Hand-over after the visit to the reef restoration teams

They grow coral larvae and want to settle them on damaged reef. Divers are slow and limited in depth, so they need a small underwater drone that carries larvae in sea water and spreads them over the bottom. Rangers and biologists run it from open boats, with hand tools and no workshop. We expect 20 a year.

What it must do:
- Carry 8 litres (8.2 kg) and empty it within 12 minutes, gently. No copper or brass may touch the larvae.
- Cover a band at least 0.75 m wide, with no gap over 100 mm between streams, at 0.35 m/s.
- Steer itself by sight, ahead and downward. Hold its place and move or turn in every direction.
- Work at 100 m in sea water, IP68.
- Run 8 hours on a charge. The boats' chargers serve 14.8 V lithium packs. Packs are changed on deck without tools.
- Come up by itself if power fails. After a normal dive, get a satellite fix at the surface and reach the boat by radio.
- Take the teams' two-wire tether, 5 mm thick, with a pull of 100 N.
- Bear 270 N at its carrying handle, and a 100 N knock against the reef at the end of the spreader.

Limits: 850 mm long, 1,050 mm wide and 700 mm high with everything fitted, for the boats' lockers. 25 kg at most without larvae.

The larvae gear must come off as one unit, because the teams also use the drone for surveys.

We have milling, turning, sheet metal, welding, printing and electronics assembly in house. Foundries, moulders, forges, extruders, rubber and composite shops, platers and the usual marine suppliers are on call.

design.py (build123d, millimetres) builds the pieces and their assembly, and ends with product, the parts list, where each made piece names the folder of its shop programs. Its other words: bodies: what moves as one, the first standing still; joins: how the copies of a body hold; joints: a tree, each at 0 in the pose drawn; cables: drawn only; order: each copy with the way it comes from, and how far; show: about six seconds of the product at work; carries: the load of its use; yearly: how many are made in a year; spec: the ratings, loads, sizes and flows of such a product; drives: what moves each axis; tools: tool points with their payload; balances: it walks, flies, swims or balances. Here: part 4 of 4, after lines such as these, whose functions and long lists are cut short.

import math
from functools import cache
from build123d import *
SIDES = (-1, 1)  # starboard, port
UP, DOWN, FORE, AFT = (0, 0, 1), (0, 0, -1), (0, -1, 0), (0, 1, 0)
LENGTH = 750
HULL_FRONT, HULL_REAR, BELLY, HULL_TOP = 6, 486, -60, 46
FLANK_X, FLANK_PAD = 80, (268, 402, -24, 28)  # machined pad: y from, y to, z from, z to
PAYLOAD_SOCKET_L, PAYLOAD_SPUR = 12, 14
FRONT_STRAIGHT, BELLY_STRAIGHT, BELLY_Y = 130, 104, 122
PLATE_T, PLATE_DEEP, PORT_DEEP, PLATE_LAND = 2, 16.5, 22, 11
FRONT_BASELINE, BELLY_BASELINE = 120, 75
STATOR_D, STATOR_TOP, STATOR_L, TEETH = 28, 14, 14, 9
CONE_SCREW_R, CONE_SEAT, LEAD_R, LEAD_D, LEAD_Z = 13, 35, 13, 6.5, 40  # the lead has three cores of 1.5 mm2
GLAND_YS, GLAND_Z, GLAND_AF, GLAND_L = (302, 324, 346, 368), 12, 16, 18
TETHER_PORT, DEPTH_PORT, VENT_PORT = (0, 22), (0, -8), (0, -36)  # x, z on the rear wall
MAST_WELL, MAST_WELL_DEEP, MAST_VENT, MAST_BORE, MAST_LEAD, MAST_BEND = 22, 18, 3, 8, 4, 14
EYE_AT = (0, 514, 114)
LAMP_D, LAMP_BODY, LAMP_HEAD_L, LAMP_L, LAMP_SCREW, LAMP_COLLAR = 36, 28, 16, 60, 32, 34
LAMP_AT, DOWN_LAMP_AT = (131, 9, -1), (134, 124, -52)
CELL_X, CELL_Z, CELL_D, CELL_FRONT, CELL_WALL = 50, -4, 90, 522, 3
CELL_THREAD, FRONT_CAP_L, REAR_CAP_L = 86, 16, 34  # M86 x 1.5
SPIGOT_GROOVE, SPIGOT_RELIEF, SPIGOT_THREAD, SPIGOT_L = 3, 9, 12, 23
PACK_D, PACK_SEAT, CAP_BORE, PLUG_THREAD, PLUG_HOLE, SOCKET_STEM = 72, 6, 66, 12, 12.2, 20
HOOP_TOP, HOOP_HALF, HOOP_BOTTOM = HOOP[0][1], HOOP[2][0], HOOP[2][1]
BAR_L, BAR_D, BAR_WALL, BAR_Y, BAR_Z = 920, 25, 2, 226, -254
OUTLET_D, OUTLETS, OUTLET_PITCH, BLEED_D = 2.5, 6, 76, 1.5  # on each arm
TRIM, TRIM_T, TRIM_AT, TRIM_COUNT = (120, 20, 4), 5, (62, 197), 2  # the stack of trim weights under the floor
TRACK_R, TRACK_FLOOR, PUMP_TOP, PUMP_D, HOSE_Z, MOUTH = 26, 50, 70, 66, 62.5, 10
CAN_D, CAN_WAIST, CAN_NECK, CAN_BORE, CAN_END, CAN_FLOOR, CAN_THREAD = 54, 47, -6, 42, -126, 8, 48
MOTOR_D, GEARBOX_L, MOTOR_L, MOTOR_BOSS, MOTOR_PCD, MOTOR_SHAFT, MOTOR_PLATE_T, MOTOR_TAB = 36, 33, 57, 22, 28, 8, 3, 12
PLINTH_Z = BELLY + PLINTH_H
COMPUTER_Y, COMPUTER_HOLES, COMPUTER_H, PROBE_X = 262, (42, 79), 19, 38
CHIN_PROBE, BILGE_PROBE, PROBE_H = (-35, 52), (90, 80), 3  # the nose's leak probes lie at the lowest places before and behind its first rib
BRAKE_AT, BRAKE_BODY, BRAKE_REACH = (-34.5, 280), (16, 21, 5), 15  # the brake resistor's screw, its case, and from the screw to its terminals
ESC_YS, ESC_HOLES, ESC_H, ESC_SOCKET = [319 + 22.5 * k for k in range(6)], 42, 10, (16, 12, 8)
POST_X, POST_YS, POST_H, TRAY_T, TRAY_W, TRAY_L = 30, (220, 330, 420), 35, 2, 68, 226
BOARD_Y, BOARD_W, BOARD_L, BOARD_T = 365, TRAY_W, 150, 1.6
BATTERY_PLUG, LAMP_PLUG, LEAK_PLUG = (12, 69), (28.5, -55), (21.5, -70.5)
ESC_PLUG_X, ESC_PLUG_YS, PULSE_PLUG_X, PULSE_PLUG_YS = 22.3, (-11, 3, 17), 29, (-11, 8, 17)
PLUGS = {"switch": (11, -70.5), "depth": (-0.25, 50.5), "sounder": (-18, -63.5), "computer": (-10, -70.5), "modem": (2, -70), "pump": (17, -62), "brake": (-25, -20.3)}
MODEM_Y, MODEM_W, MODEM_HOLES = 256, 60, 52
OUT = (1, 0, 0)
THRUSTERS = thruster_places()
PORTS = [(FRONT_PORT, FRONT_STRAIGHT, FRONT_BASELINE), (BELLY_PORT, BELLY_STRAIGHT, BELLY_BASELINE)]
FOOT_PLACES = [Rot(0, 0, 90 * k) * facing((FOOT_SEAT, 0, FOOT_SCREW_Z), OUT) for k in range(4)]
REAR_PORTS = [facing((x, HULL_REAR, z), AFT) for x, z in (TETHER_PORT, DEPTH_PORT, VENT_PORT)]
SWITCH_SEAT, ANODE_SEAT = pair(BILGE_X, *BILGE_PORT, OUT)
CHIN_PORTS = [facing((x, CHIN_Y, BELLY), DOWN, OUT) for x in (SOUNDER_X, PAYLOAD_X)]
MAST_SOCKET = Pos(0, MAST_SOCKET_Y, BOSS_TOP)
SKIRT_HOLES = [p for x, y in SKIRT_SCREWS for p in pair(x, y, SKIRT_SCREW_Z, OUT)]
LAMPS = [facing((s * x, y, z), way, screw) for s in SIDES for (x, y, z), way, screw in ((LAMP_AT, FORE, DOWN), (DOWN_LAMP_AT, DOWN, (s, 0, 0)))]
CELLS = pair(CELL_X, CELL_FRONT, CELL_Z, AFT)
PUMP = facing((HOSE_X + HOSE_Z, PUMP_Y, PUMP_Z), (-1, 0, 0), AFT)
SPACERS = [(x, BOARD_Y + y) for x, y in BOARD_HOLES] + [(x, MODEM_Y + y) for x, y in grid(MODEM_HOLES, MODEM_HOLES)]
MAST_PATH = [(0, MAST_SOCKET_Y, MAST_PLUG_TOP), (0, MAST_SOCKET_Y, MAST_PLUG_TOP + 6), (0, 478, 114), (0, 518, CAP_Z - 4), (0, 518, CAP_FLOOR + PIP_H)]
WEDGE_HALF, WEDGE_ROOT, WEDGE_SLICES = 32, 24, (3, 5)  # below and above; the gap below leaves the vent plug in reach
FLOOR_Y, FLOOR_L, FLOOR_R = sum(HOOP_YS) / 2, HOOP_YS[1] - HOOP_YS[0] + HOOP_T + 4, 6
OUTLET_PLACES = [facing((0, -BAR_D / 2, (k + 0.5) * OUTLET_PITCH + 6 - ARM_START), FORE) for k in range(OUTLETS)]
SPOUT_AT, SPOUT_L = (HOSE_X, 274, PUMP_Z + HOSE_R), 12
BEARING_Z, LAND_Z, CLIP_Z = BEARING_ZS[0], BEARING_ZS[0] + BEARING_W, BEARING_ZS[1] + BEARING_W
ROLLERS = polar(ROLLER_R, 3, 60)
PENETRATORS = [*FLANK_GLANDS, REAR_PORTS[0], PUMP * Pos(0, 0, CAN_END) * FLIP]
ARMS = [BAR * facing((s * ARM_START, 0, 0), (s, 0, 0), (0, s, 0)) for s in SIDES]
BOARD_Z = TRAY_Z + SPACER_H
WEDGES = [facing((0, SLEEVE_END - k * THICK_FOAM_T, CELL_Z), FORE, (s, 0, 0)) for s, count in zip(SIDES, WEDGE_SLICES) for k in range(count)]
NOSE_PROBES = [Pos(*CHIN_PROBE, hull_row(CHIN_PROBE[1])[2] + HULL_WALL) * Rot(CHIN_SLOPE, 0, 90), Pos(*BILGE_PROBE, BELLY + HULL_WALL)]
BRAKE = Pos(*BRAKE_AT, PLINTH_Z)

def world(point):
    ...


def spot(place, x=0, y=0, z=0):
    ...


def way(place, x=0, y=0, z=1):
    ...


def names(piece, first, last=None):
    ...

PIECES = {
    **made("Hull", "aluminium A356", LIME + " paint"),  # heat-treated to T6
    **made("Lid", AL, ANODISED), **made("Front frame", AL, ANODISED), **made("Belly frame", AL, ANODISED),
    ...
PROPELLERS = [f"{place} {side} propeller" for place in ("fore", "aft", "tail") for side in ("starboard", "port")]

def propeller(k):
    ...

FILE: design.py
def put(what, direction=None, travel=30, **more):
    what = [what] if isinstance(what, str) else what
    return {"put": what, **({"from": list(direction), "travel": travel} if direction else {}), **more}


def put_each(piece, places, first=1, travel=30):
    """Copies along their own axes; those that point the same way go in one step."""
    steps = {}
    for k, place in enumerate(places, first):
        steps.setdefault(tuple(way(place)), []).append(f"{piece}-{k}")
    return [put(what, direction, travel) for direction, what in steps.items()]


def built(name, steps, direction, travel):
    return [{"group": name, "steps": steps}, put("@" + name, direction, travel)]


def thruster_group(k):
    t = THRUSTERS[k - 1]
    nose, tail = way(t), way(t, z=-1)
    return {"group": f"thruster {k}", "steps": [
        put(f"Motor base-{k}"), put(f"Bush-{2 * k - 1}", nose, 10), put(f"Bush-{2 * k}", tail, 10), put([f"Stator-{k}", f"Magnet rotor-{k}"], tail, 50),
        put(f"Collar-{k}", nose, 15), put(f"Collar screw-{k}", way(t, 1, 0, 0), 10), put(propeller(k), tail, 30), put(names("Propeller screw", 2 * k - 1, 2 * k), tail, 10),
        put(f"Nose cone-{k}", nose, 20), put(names("Cone screw", 2 * k - 1, 2 * k), nose, 40), put(f"Duct-{k}", tail, 50),
        *put_each("Arm screw", [t * p for p in FOOT_PLACES], 4 * k - 3, 15), put(names("Pad insert", 4 * k - 3, 4 * k), way(t, 1, 0, 0), 10)]}


def mount_thruster(k):
    t = THRUSTERS[k - 1]
    return [thruster_group(k), put(f"@thruster {k}", way(t, -1, 0, 0), 20), put(names("Pad screw", 4 * k - 3, 4 * k), way(t, 1, 0, 0), 30)]


def side_steps(k):
    """What is bolted to one side of the hull: 1 starboard, 2 port."""
    side, out = ("Starboard", "Port")[k - 1], (SIDES[k - 1], 0, 0)
    lamps = [step for n in (2 * k - 1, 2 * k) for step in (put([f"Lamp-{n}", f"Lamp lens-{n}"], way(LAMPS[n - 1]), 50), put(f"Lamp screw-{n}", way(LAMPS[n - 1], 1, 0, 0), 25))]
    return [*built(f"flank {k}", [put(f"{side} flank mount-1"), *mount_thruster(k), *mount_thruster(k + 2)], out, 60), put(names("Flank screw", 4 * k - 3, 4 * k), out),
            *built(f"lamps {k}", [put(f"{side} lamp carrier-1"), put([f"Insert-{4 + k}", f"Insert-{6 + k}"], out, 10), *lamps], out, 30), put(names("Carrier screw", 2 * k - 1, 2 * k), out, 40),
            *built(f"outrigger {k}", [put(f"Outrigger-{k}"), *mount_thruster(k + 4)], out, 30),
            put(names("Outrigger washer", 2 * k - 1, 2 * k), UP, 10), put(names("Outrigger screw", 2 * k - 1, 2 * k), UP, 60),
            put(names("Outrigger washer", 2 * k + 3, 2 * k + 4), DOWN, 12), put(names("Outrigger nut", 2 * k - 1, 2 * k), DOWN, 12)]


def window_steps(k, name):
    out = way(PORTS[k - 1][0])
    cameras = [put(f"{name} camera plate-1"), put(names("Camera", 2 * k - 1, 2 * k), [-v for v in out], 10), put(names("Camera screw", 4 * k - 3, 4 * k), out, 10)]
    return [*built(f"{name.lower()} cameras", cameras, out, 40), put(names("Camera plate screw", 2 * k - 1, 2 * k), out), put(f"{name} window seal-1", out, 20),
            put(f"{name} window-1", out, 20), put(f"{name} frame-1", out, 10), put(names("Frame screw", 16 * k - 15, 16 * k), out, 15)]


def pod_steps(k):
    front = [put(f"Pod front cap-{k}"), put(f"Pod seal-{k}", AFT, 25), put(f"Pod socket-{k}", FORE, 25), put(f"Socket nut-{k}", AFT, 30), put(f"Pod tube-{k}", AFT, 30), put(f"Cell pack-{k}", AFT, 175),
             *built(f"rear cap {k}", [put(f"Pod rear cap-{k}"), put(f"Pod seal-{k + 2}", FORE, 25), put(f"Pod valve-{k}", AFT, 20)], AFT, 30)]
    return built(f"pod {k}", front, AFT, 170)


HEAD_WAY, MOTOR_WAY = way(PUMP), way(PUMP, z=-1)

# No pressing force passes through balls or gears. The inner bearing is pressed onto the bare spindle by its inner ring, and into the head by its outer ring, with a tube
# round the hub. The hub then stands on the anvil while a flat sleeve presses both rings of the outer bearing home. The gear motor's shaft only slides in.
PUMP_STEPS = [
    put("Pump head-1"), *built("pump spindle", [put("Spindle-1"), put(["Bearing inner ring-1", "Bearing outer ring-1"], HEAD_WAY, 50)], MOTOR_WAY, 70),
    put(["Bearing inner ring-2", "Bearing outer ring-2"], HEAD_WAY, 40), put("Spindle clip-1", HEAD_WAY, 35), put("Lip seal-1", HEAD_WAY, 30), put("Plate dowel-1", MOTOR_WAY, 10),
    *built("pump drive", [put(["Pump gearbox-1", "Pump motor-1", "Gearbox shaft-1"]), put("Motor plate-1", HEAD_WAY, 25), put(names("Motor screw", 1, 4), HEAD_WAY, 25)], MOTOR_WAY, 25),
    put("Pump set screw-1", AFT, 30), put("Can seal-1", MOTOR_WAY, 120), put("Pump can-1", MOTOR_WAY, 130), put(f"Penetrator-{len(PENETRATORS)}", MOTOR_WAY, 15),
    *built("pump rotor", [put("Pump rotor-1"), put(names("Roller pin", 1, 3), HEAD_WAY, 20)], HEAD_WAY, 25), put("Pump set screw-2", AFT, 30), put(names("Roller", 1, 3), HEAD_WAY, 20)]
BAR_STEPS = [put("Tee-1"), *[step for k, s in enumerate(SIDES, 1) for step in (put(f"Spreader arm-{k}", (s, 0, 0)), put(f"Bar clamp-{k}", (s, 0, 0), 320), put(f"Bar plug-{k}", (s, 0, 0), 15))]]
CRADLE_STEPS = [
    put("Floor-1"), put(names("Trim bolt", 1, 2), UP, 30), *[put(name, DOWN, 25) for name in names("Trim weight", 1, TRIM_COUNT)], put(names("Trim nut", 1, 2), DOWN, 15),
    *built("bar", BAR_STEPS, DOWN, 30), put(names("Clamp bolt", 1, 4), UP, 35), put(names("Clamp washer", 1, 4), DOWN, 10), put(names("Clamp nut", 1, 4), DOWN, 12),
    *built("saddle", [put("Pump saddle-1"), put(names("Insert", 9, 10), DOWN, 10)], UP, 20), put(names("Saddle screw", 1, 2), DOWN, 15),
    *built("pump", PUMP_STEPS, HEAD_WAY, 140), put("Saddle bolt-1", DOWN, 65), put("Saddle nut-1", UP, 15), put(names("Hoop", 1, 2), UP, 20), put(names("Floor screw", 1, 6), DOWN, 20),
    put(names("Rail", 1, 2), UP, 20), put(names("Cradle spacer", 1, 4), DOWN, 35)]
LID_STEPS = [
    put("Lid-1"), put("Lid seal-1", UP, 10), put(["Computer-1", *names("Speed controller", 1, 6), *names("Leak probe", 1, 2), "Brake resistor-1"], UP, 15),
    put([*names("Computer screw", 1, 4), *names("Controller screw", 1, 12), "Resistor screw-1"], UP),
    put(names("Post", 1, 6), UP, 10), *built("tray", [put("Tray-1"), put(names("Standoff", 1, len(SPACERS)), DOWN, 10)], UP, 10), put(names("Tray screw", 1, 6), UP, 15),
    put(["Power board-1", "Tether modem-1"], UP, 10), put(names("Board screw", 1, len(SPACERS)), UP, 15)]
NOSE_STEPS = [put("Nose-1"), put("Leak probe-3", path=[[0, 0, 50], [0, -70, 0]]), put("Leak probe-4", path=[[0, 0, 55], [-45, 0, 0], [0, -100, 0]]),
              put(names("Joint pin", 1, 2), AFT, 10), put("Joint seal-1", AFT, 10)]
MAST_STEPS = [put("Mast-1"), put("Handle insert-1", UP, 12), put("Mast plug-1", DOWN), put("Antenna-1", UP, 15), put("Potting-1", in_place="poured"),
              put("Mast lid-1", UP, 10), put(names("Mast lid screw", 1, 12), UP, 15)]
# The glands' bodies go in first. Each lead is passed and its nut tightened as its thruster or lamp is fitted, with the hatch still open.
# Then the leads are plugged in beside the hatch, and the lid is closed.
ORDER = [
    put("Hull-1"), *built("nose", NOSE_STEPS, FORE, 20), put(names("Joint screw", 1, 4), AFT, 20),
    *put_each("Penetrator", PENETRATORS[:-1], travel=20), put(["Depth sensor-1", "Vent plug-1", *names("Pod plug", 1, 2)], AFT, 20), put("Mast socket-1", UP, 20),
    put("Main switch-1", way(SWITCH_SEAT), 20), put("Anode-1", OUT, 10), put("Anode screw-1", OUT, 25),
    *built("chin", [put("Fairing block-1"), put("Block seal-1", UP, 10)], DOWN, 10), put("Echo sounder-1", DOWN), put(["Payload socket-1", "Payload plug-1"], DOWN, 20),
    *window_steps(1, "Front"), *window_steps(2, "Belly"),
    *built("tail", [put("Tail frame-1"), put(names("Insert", 1, 4), UP, 15), put(names("Latch insert", 1, 2), DOWN, 10), put(names("Stern float", 1, 2), FORE)], AFT, 40),
    put(names("Tail frame screw", 1, 4), AFT, 170),
    *side_steps(1), *side_steps(2), *[put(f"Wedge float-{k}", DOWN if k <= WEDGE_SLICES[0] else UP) for k in range(1, len(WEDGES) + 1)],
    put(["Nose float-1", "Brow float-1", "Centre float-1", *names("Float", 1, 2), *names("Tail float", 1, 2)], UP), put(names("Upper float", 1, 2) + names("Upper tail float", 1, 2), UP),
    put(names("Float sleeve", 1, 4), UP, 25), put(names("Float washer", 1, 4), UP, 25), put(names("Float screw", 1, 4), UP, 35),
    put(["Starboard deck-1", "Port deck-1"], UP, 60), put(names("Fairing screw", 3, 6), UP, 40),
    put("Hood-1", UP, 90), put(names("Fairing screw", 1, 2), UP, 20), *put_each("Cover screw", SKIRT_HOLES, 5, 20), put("Tail cover-1", UP, 80), put(names("Cover screw", 1, 4), UP, 45),
    *built("mast", MAST_STEPS, UP, 50), put(names("Mast screw", 1, 4), UP, 50),
    {"group": "spine", "steps": [put("Spine-1"), put("Spine float-1", DOWN)]}, put("@spine", FORE, 30, path=[[0, 0, 28], [0, -110, 0]]),
    put(names("Spine screw", 1, 2), UP, 45), put("Handle-1", UP, 100), put(names("Handle washer", 1, 2), UP, 70), put(names("Handle screw", 1, 2), UP, 70),
    *built("electronics", LID_STEPS, DOWN, 90), put(names("Lid screw", 1, 16), DOWN, 15), *pod_steps(1), *pod_steps(2), put(names("Latch screw", 1, 2), DOWN, 15),
    *built("cradle", CRADLE_STEPS, DOWN, 30), put(names("Cradle screw", 1, 4), DOWN, 190),
    put("Bladder-1", OUT, 320), put("Strap-1", in_place="tied"), put("Lanyard-1", in_place="tied"), put("Hose seat-1", HEAD_WAY, 30), put("Hose-1", in_place="threaded"), put(names("Hose tie", 1, 2), in_place="tied"),
    put("Hose clamp-1", HEAD_WAY, 12), put(names("Hose clamp screw", 1, 2), HEAD_WAY, 30),
    put("Pump cover-1", path=[[-8, 0, 0], [0, 0, 10], [-60, 0, 0]]), put(names("Pump cover screw", 1, 3), HEAD_WAY, 70), put(names("Bladder tie", 1, 2), in_place="tied")]

# Screws in metal get a thread locker that is safe on plastics, which also keeps the stainless off the aluminium; O-rings and the pods' threads get silicone grease.
JOINS = [
    *[[f"Bush-{n}", f"Motor base-{(n + 1) // 2}", "press"] for n in range(1, 13)], *[[f"Stator-{k}", f"Motor base-{k}", "glue"] for k in range(1, 7)],
    *[[f"Pad insert-{n}", f"Duct-{(n + 3) // 4}", "press"] for n in range(1, 25)], *[[name, "Tail frame-1", "press"] for name in names("Insert", 1, 4) + names("Latch insert", 1, 2)],
    *[[f"Insert-{n}", f"{'Starboard' if n % 2 else 'Port'} lamp carrier-1", "press"] for n in range(5, 9)], *[[name, "Pump saddle-1", "press"] for name in names("Insert", 9, 10)],
    ["Handle insert-1", "Mast-1", "press"], ["Antenna-1", "Mast-1", "glue"], ["Potting-1", "Mast-1", "glue"], ["Mast plug-1", "Mast-1", "glue"], ["Spine float-1", "Spine-1", "glue"],
    *[[name, "Nose-1", "glue"] for name in ("Nose float-1", "Brow float-1", *names("Leak probe", 3, 4))], *[[name, "Nose-1", "press"] for name in names("Joint pin", 1, 2)],
    *[[f"Cradle spacer-{n}", f"Rail-{2 - n % 2}", "press"] for n in range(1, 5)],
    *[[name, "Tray-1", "press"] for name in names("Standoff", 1, len(SPACERS))], *[[name, "Lid-1", "glue"] for name in names("Leak probe", 1, 2)], ["Centre float-1", "Hull-1", "glue"],
    *[[name, "Tail frame-1", "glue"] for name in names("Tail float", 1, 2) + names("Stern float", 1, 2) + names("Wedge float", 1, len(WEDGES))],
    *[[f"Upper {layer.lower()}-{k}", f"{layer}-{k}", "glue"] for layer in ("Float", "Tail float") for k in (1, 2)],
    *[join for k in (1, 2) for join in ([f"Spreader arm-{k}", "Tee-1", "glue"], [f"Bar plug-{k}", f"Spreader arm-{k}", "glue"], [f"Bar clamp-{k}", f"Spreader arm-{k}", "clamp"],
                                        [f"Bearing outer ring-{k}", "Pump head-1", "press"], [f"Bearing inner ring-{k}", "Spindle-1", "press"])],
    ["Pump saddle-1", "Pump can-1", "clamp"], ["Plate dowel-1", "Pump head-1", "press"], ["Lip seal-1", "Pump head-1", "press"], *[[name, "Pump rotor-1", "press"] for name in names("Roller pin", 1, 3)],
    ["Lanyard-1", "Spreader arm-1", "tie"], ["Strap-1", "Bladder-1", "tie"], ["Strap-1", "Floor-1", "tie"], ["Hose-1", "Tee-1", "press"], ["Hose-1", "Bladder-1", "press"], ["Hose clamp-1", "Hose-1", "clamp"],
    *[[name, "Hose-1", "tie"] for name in names("Hose tie", 1, 2)], *[[name, other, "tie"] for name in names("Bladder tie", 1, 2) for other in ("Hoop-1", "Bladder-1")]]


def lead(d, *corners, finish="black rubber", bend=3.6):
    """A cable along straight runs, its corners rounded to bend x d."""
    points = [Vector(c) for c in corners]
    runs = [(b - a).normalized() for a, b in zip(points, points[1:])]
    through = [(points[0], runs[0])]
    for corner, a, b in zip(points[1:], runs, runs[1:]):
        back = bend * d * math.tan(math.radians(a.get_angle(b)) / 2)
        through += [(corner - a * back, a), (corner + b * back, b)]
    through.append((points[-1], runs[-1]))
    return {"d": d, "finish": finish, "through": [["vehicle", world(p), [round(v, 4) for v in w]] for p, w in through]}


def loose(d, start, *points):
    """A cable that hangs in a smooth curve; it leaves along the first two points and arrives along the last two."""
    points = [Vector(p) for p in (start, *points)]
    ways = [points[1] - points[0]] * 2 + [b - a for a, b in zip(points[1:], points[3:-1])] + [points[-1] - points[-2]] * 2
    return {"d": d, "finish": "black rubber", "through": [["vehicle", world(p), [round(v, 4) for v in w.normalized()]] for p, w in zip(points, ways)]}


def plug(at, rise=0):
    """A plug on the power board, or a point above it."""
    return at[0], BOARD_Y + at[1], BOARD_Z + BOARD_T + 5 + rise


def into(name):
    return plug(PLUGS[name], 24), plug(PLUGS[name])


def controller_leads(s, k):
    """The two supply wires and the pulse lead of a speed controller: over the edge of the board, and in under the tray."""
    y, edge, top, low = ESC_YS[2 * k + (s < 0)], TRAY_W / 2 + 4.5, plug((0, 0), 25)[2], PLINTH_Z + ESC_H - 3
    ahead = math.copysign(10, y - BOARD_Y - ESC_PLUG_YS[k])
    run = lambda x, y0, y1, out: [(s * x, BOARD_Y + y0, plug((0, 0))[2]), (s * x, BOARD_Y + y0, top), (s * out, BOARD_Y + y0 + ahead, top), (s * out, y1, low), (s * 16.5, y1, low)]
    return [*[lead(3, *run(ESC_PLUG_X, ESC_PLUG_YS[k] + 2.5 * pole, y + 3 * pole, edge), finish=finish, bend=3) for pole, finish in ((1, "red rubber"), (-1, "black rubber"))],
            lead(1.5, *run(PULSE_PLUG_X, PULSE_PLUG_YS[k], y + 7, edge + 2.5), finish="white rubber", bend=3)]


def side_leads(s):
    """Thruster, lamp, battery and camera leads of one side."""
    at = lambda *points: [(s * x, y, z) for x, y, z in points]
    fore, aft, tail = THRUSTERS[s > 0::2]
    motor = lambda t: [spot(t, LEAD_R, 0, STATOR_TOP), spot(t, LEAD_R, 0, LEAD_Z)]
    dry, fall, socket_z = FLANK_X - 12, 47, PLINTH_Z + ESC_H + ESC_SOCKET[2] / 2
    y_fore, y_lamps, y_tail, y_aft = GLAND_YS
    inboard = lambda y, k: at((fall, y, GLAND_Z), (fall, ESC_YS[2 * k + (s > 0)], socket_z), (ESC_SOCKET[0], ESC_YS[2 * k + (s > 0)], socket_z))
    return [
        lead(LEAD_D, *motor(fore), spot(fore, 54, 3 * s, 45), *at((132, 272, -42), (128, y_fore, GLAND_Z)), *inboard(y_fore, 0), bend=3),
        lead(LEAD_D, *motor(tail), spot(tail, 57, 0, 45), *at((88, 508, 32), (73, 470, 56), (78, 420, 48), (136, 384, 28), (134, y_tail, GLAND_Z)), *inboard(y_tail, 1), bend=3),
        lead(LEAD_D, *motor(aft), spot(aft, 45, -19 * s, 46), *at((96, 411, -6), (129, 399, 6), (122, y_aft, GLAND_Z)), *inboard(y_aft, 2), bend=3),
        lead(4, *at((LAMP_AT[0], LAMP_AT[1] + LAMP_L, LAMP_AT[2]), (LAMP_AT[0], 86, LAMP_AT[2]), (138, 94, 28), (134, 120, 28), (DOWN_LAMP_AT[0], 120, DOWN_LAMP_AT[2] + LAMP_L)), bend=3.2),
        lead(4, *at((DOWN_LAMP_AT[0], 129, DOWN_LAMP_AT[2] + LAMP_L), (DOWN_LAMP_AT[0], 129, 26), (94.5, 200, 22), (96, 280, 25), (130, 298, 26), (124, y_lamps, GLAND_Z), (dry, y_lamps, GLAND_Z))),
        lead(3, *at((dry, y_lamps, GLAND_Z), plug(LAMP_PLUG, 17), plug(LAMP_PLUG))),
        *[lead(4.5, *at((CELL_X + 2.3 * pole, HULL_REAR - 12, CELL_Z), (CELL_X + 2.3 * pole, 458, CELL_Z), (32 + 8 * pole, 456 - 6 * pole, 16), plug((BATTERY_PLUG[0] + 3.6 * pole, BATTERY_PLUG[1]), 24),
                        plug((BATTERY_PLUG[0] + 3.6 * pole, BATTERY_PLUG[1]))), finish=finish, bend=3) for pole, finish in ((1, "red rubber"), (-1, "black rubber"))],
        *[wire for k in range(3) for wire in controller_leads(s, k)],
        lead(3, *at((FRONT_BASELINE / 2, HULL_FRONT + PLATE_DEEP + 14, 0), (FRONT_BASELINE / 2, 70, 0), (10, 190, -31), (10, COMPUTER_Y - 32, -31))),
        lead(3, *at((BELLY_BASELINE / 2, BELLY_Y, BELLY + PLATE_DEEP + 14), (BELLY_BASELINE / 2, BELLY_Y, -14), (4, 190, -31), (4, COMPUTER_Y - 32, -31))),
        lead(1.5, *at((PROBE_X, COMPUTER_Y, PLINTH_Z + PROBE_H), (PROBE_X, COMPUTER_Y, 8)), plug(LEAK_PLUG, 13), plug(LEAK_PLUG))]


def nose_probe_lead(place, *through):
    """The nose's probes share the starboard plug, as the lid's share the one to port."""
    at = (-LEAK_PLUG[0], LEAK_PLUG[1])
    return lead(1.5, spot(place, z=PROBE_H), spot(place, z=30), *through, plug(at, 17), plug(at))


def brake_wire(pole):
    """Over the edge of the board, and down to the brake resistor."""
    at, x, y = (PLUGS["brake"][0] + 2.5 * pole, PLUGS["brake"][1]), -TRAY_W / 2 - 4.5 + 1.2 * pole, BRAKE_AT[1] + BRAKE_REACH + 12
    end = spot(BRAKE, 5 * pole, BRAKE_REACH, BRAKE_BODY[2] / 2)
    return lead(2.4, plug(at), plug(at, 21), (x, y, plug(at, 21)[2]), (x, y, end[2]), end, finish="red rubber" if pole > 0 else "black rubber", bend=3)


SLEEVE_ENDS = [(-264, 680, 94), (-364, 722, 73)]
dry_end = lambda place: spot(place, z=-12)

# Rails:  14.8 V, 80 A: each fused pack gives 40 A through its pod socket, wires of 6 mm2, an ideal diode, a cut-off and a shunt of its own, so that neither charges
#         the other and an empty bay's plug is dead. The controller reads each pack's volts and amps, and takes the thrust back when either pack passes 40 A. Two packs carry
#         all six thrusters at their rated 10 A, or any two at their peak of 24 A with the others at 5 A, beside the 8 A of everything else; one carries six at 5 A.
#         Each branch has its own fuse: speed controllers 25 A, lamps 3 A a side, pump 5 A slow, converter 3 A. Lamps and pump are switched in their plus.
#         12 V 2.5 A from the board's converter: computer 1.3 A, modem 0.2 A, and the 5 V converter.
#         5 V 0.5 A: the sounder, and 3.3 V for the board's controller and the depth sensor. Cameras and antenna hang on the computer's USB.
# Motors: each thruster by its lead of 3 x 1.5 mm2 and a flank gland to the socket of its speed controller; no brakes or encoders.
#         The pump (3 A rated, 6 A peak) from the 14.8 V rail, pulsed down to 12 V, by the lead that loops from its plug on the port side of the chin.
# Brake:  the diodes let nothing back into the packs. From 19.3 V down to 17.9 V a comparator puts the 0.47 ohm resistor on the lid across the rail: 790 W, against
#         the 3 J in 17 ms of six rotors that stop at once. Two suppressor diodes take the spikes.
# Stop:   the main switch on the starboard cheek opens both cut-offs. At a wet probe, in the nose or on the lid, the controller sounds the alarm up the tether,
#         stops the pump and drives to the surface on the flank thrusters; the power stays on for that. Without power the dry vehicle floats up.
#         The controller's watchdog or a low battery stop the pulses and the pump.
# Leads from the hull to the lid have 150 mm to spare, so that it can be lowered and unplugged; they are drawn taut
CABLES = [
    *side_leads(-1), *side_leads(1),
    loose(5, *[spot(CHIN_PORTS[1], PAYLOAD_SPUR + x, 0, PAYLOAD_SOCKET_L) for x in (0, 2)], (109, 46, -78), (135, 60, -93), (169, 95, -116), (196, 140, -143), (204, 186, -174), (180, 208, -200), (142, 203, -212), (110, 204, -207), (92, 215, -200),
          spot(PUMP, z=CAN_END - GLAND_L), spot(PUMP, z=CAN_END + CAN_FLOOR + 4)),
    *[loose(2, *[spot(PUMP, s * r, 0, z) for r, z in ((1, CAN_END + 12), (1, CAN_END + 13), (MOTOR_TAB, -GEARBOX_L - MOTOR_L - 7), (MOTOR_TAB, -GEARBOX_L - MOTOR_L - 6))]) for s in SIDES],
    lead(4, dry_end(CHIN_PORTS[1]), spot(CHIN_PORTS[1], z=-36), (30, 190, 16), *into("pump")),
    lead(3, spot(CHIN_PORTS[0], z=-16), spot(CHIN_PORTS[0], z=-40), (-24, 56, -4), (-22, 190, 16), *into("sounder")),
    nose_probe_lead(NOSE_PROBES[0], (-38, 190, 4)), nose_probe_lead(NOSE_PROBES[1], (40, 176, 0), (20, 222, 10)), *[brake_wire(pole) for pole in SIDES],
    lead(MAST_LEAD, *MAST_PATH, bend=MAST_BEND / MAST_LEAD),
    lead(MAST_LEAD, spot(MAST_SOCKET, z=-16), spot(MAST_SOCKET, z=-38), (0, 300, 20), (38, 280, 12), (38, 254, -31), (14, COMPUTER_Y - 8, -31), bend=3.2),
    lead(3, dry_end(REAR_PORTS[0]), (0, 470, TETHER_PORT[1]), (8, 456, 20), (8, 310, 20), (8, MODEM_Y + 25, BOARD_Z + 24), (8, MODEM_Y + 25, BOARD_Z + 11), finish="#a6dc1e rubber"),
    lead(2, dry_end(REAR_PORTS[1]), (0, 460, -8), (-5, 452, 14), plug(PLUGS["depth"], 19), plug(PLUGS["depth"])),
    lead(2, dry_end(SWITCH_SEAT), spot(SWITCH_SEAT, z=-26), (-60, 52, -12), (-30, 190, 10), *into("switch")),
    lead(3, plug(PLUGS["computer"]), plug(PLUGS["computer"], 19), (-38, 289, 12), (-38, 289, -31), (-14, COMPUTER_Y + 27, -31), finish="red rubber", bend=3.2),
    lead(2, plug(PLUGS["modem"]), plug(PLUGS["modem"], 17), (-8, MODEM_Y + 25, 12), (-8, MODEM_Y + 25, BOARD_Z + 11), finish="red rubber"),
    lead(3, (0, MODEM_Y - 30, BOARD_Z + 9), (0, 200, BOARD_Z + 9), (0, 200, -31), (0, COMPUTER_Y - 32, -31), finish="blue rubber"),
    *[lead(8, spot(p, z=SOCKET_STEM), spot(p, z=FRONT_CAP_L + SPIGOT_L - PACK_SEAT), finish="red rubber") for p in CELLS],
    # the tether: its inboard tail, the bridle that takes the pull, the sleeve with its in-line plug, and the line to the surface
    lead(5, dry_end(REAR_PORTS[0]), (0, 520, TETHER_PORT[1]), (0, 520, 66), (0, 560, 66), (0, 562, 114), (-164, 640, 93), (-270, 684, 68), (-384, 730, 64), bend=3.1),
    lead(4, (0, EYE_AT[1] + 4, EYE_AT[2]), (-16, EYE_AT[1] + 4, EYE_AT[2]), (-85, 596, 104), (-164, 636, 99), SLEEVE_ENDS[0]),
    lead(22, *SLEEVE_ENDS),
    lead(13, (-158, 635, 97), (-171, 641, 96)),  # the tie that binds the tail to the bridle
    lead(9, SLEEVE_ENDS[1], (-388, 731, 66)),
    lead(5, (-384, 730, 67), (-520, 775, 71), (-657, 820, 80), finish="#a6dc1e rubber"),
    loose(1.5, (-88, BAR_Y, BAR_Z - BAR_D / 2), (-87, BAR_Y, -270), (-80, BAR_Y, -279), (-77, BAR_Y, -284))]  # the short cord under the bar

product = {
    "name": "RangerBot reef vehicle with the coral larvae spreader",
    "yearly": 20,
    "pieces": PIECES,
    "bodies": {"vehicle": ["Hull-1"],
               **{name: [f"Magnet rotor-{k}", f"Collar-{k}", f"Collar screw-{k}", propeller(k), *names("Propeller screw", 2 * k - 1, 2 * k)] for k, name in enumerate(PROPELLERS, 1)},
               "pump": ["Gearbox shaft-1", "Spindle-1", "Spindle clip-1", "Pump rotor-1", *names("Pump set screw", 1, 2), *names("Bearing inner ring", 1, 2), *names("Roller pin", 1, 3)],
               **{f"roller {k}": [f"Roller-{k}"] for k in (1, 2, 3)}},
    "joins": JOINS,
    "joints": [*[{"name": name, "type": "hinge", "on": "vehicle", "moves": name, "at": world(t.position), "axis": way(t)} for name, t in zip(PROPELLERS, THRUSTERS)],
               {"name": "pump", "type": "hinge", "on": "vehicle", "moves": "pump", "at": world(spot(PUMP, z=BEARING_Z)), "axis": HEAD_WAY},
               *[{"name": f"roller {k}", "type": "hinge", "on": "pump", "moves": f"roller {k}", "at": world(spot(PUMP, x, y, HOSE_Z)), "axis": HEAD_WAY} for k, (x, y) in enumerate(ROLLERS, 1)]],
    # Propellers: direct drive, 3,500 rpm. Pump: 3.2 ml a turn; 250 rpm give 0.8 litres a minute.
    "drives": [*[{"joint": name, "by": [f"Stator-{k}", f"Magnet rotor-{k}"], "rated": 0.3, "peak": 0.5, "speed": 21000} for k, name in enumerate(PROPELLERS, 1)],
               {"joint": "pump", "by": ["Pump gearbox-1", "Gearbox shaft-1"], "rated": 0.6, "peak": 1.2, "speed": 1800}],
    "tools": [{"on": "Floor-1", "at": world((0, FLOOR_Y, HOOP_BOTTOM)), "payload_kg": 8.2}],
    "carries": [{"on": ["Floor-1"], "newtons": 80}],  # the full bladder, out of the water
    "balances": True,
    "cables": CABLES,
    "order": ORDER,
    "show": [{"move": dict(zip(PROPELLERS, (-720, 720, -720, 720, -540, 540))), "seconds": 1.5},
             {"light": True, "seconds": 0.5},
             {"move": {**dict(zip(PROPELLERS, (-1440, 1440, -1440, 1440, -2160, 2160))), "pump": -1080}, "seconds": 3, "steady": True},
             {"move": {**dict(zip(PROPELLERS, (-1800, 1800, -1800, 1800, -2880, 1440))), "pump": -1440}, "seconds": 1.5}],
    "spec": {"size": [BAR_L, LENGTH, None], "grams": 17500, "volts": 14.8, "ip": 68, "run_hours": 8,
             # Rated for 100 m. The 10 bar press on these from outside
             "loads": [*[{"in": name, "bar": 10} for name in ("Hull-1", "Nose-1", "Pod tube-1", "Pod tube-2", "Pump can-1")],
                       *[{"on": f"Duct-{k}", "newtons": 50, "way": way(t)} for k, t in enumerate(THRUSTERS, 1)],
                       {"on": "Handle-1", "newtons": 270, "way": list(UP)}, {"on": "Mast-1", "newtons": 100, "way": list(AFT), "at": world(EYE_AT)}],
             "flows": [{"of": "sea water", "bar": 0.5, "in": world(SPOUT_AT), "out": world(spot(arm * OUTLET_PLACES[-1], z=-BAR_WALL / 2)), "bore": OUTLET_D - 0.5} for arm in ARMS]},
}
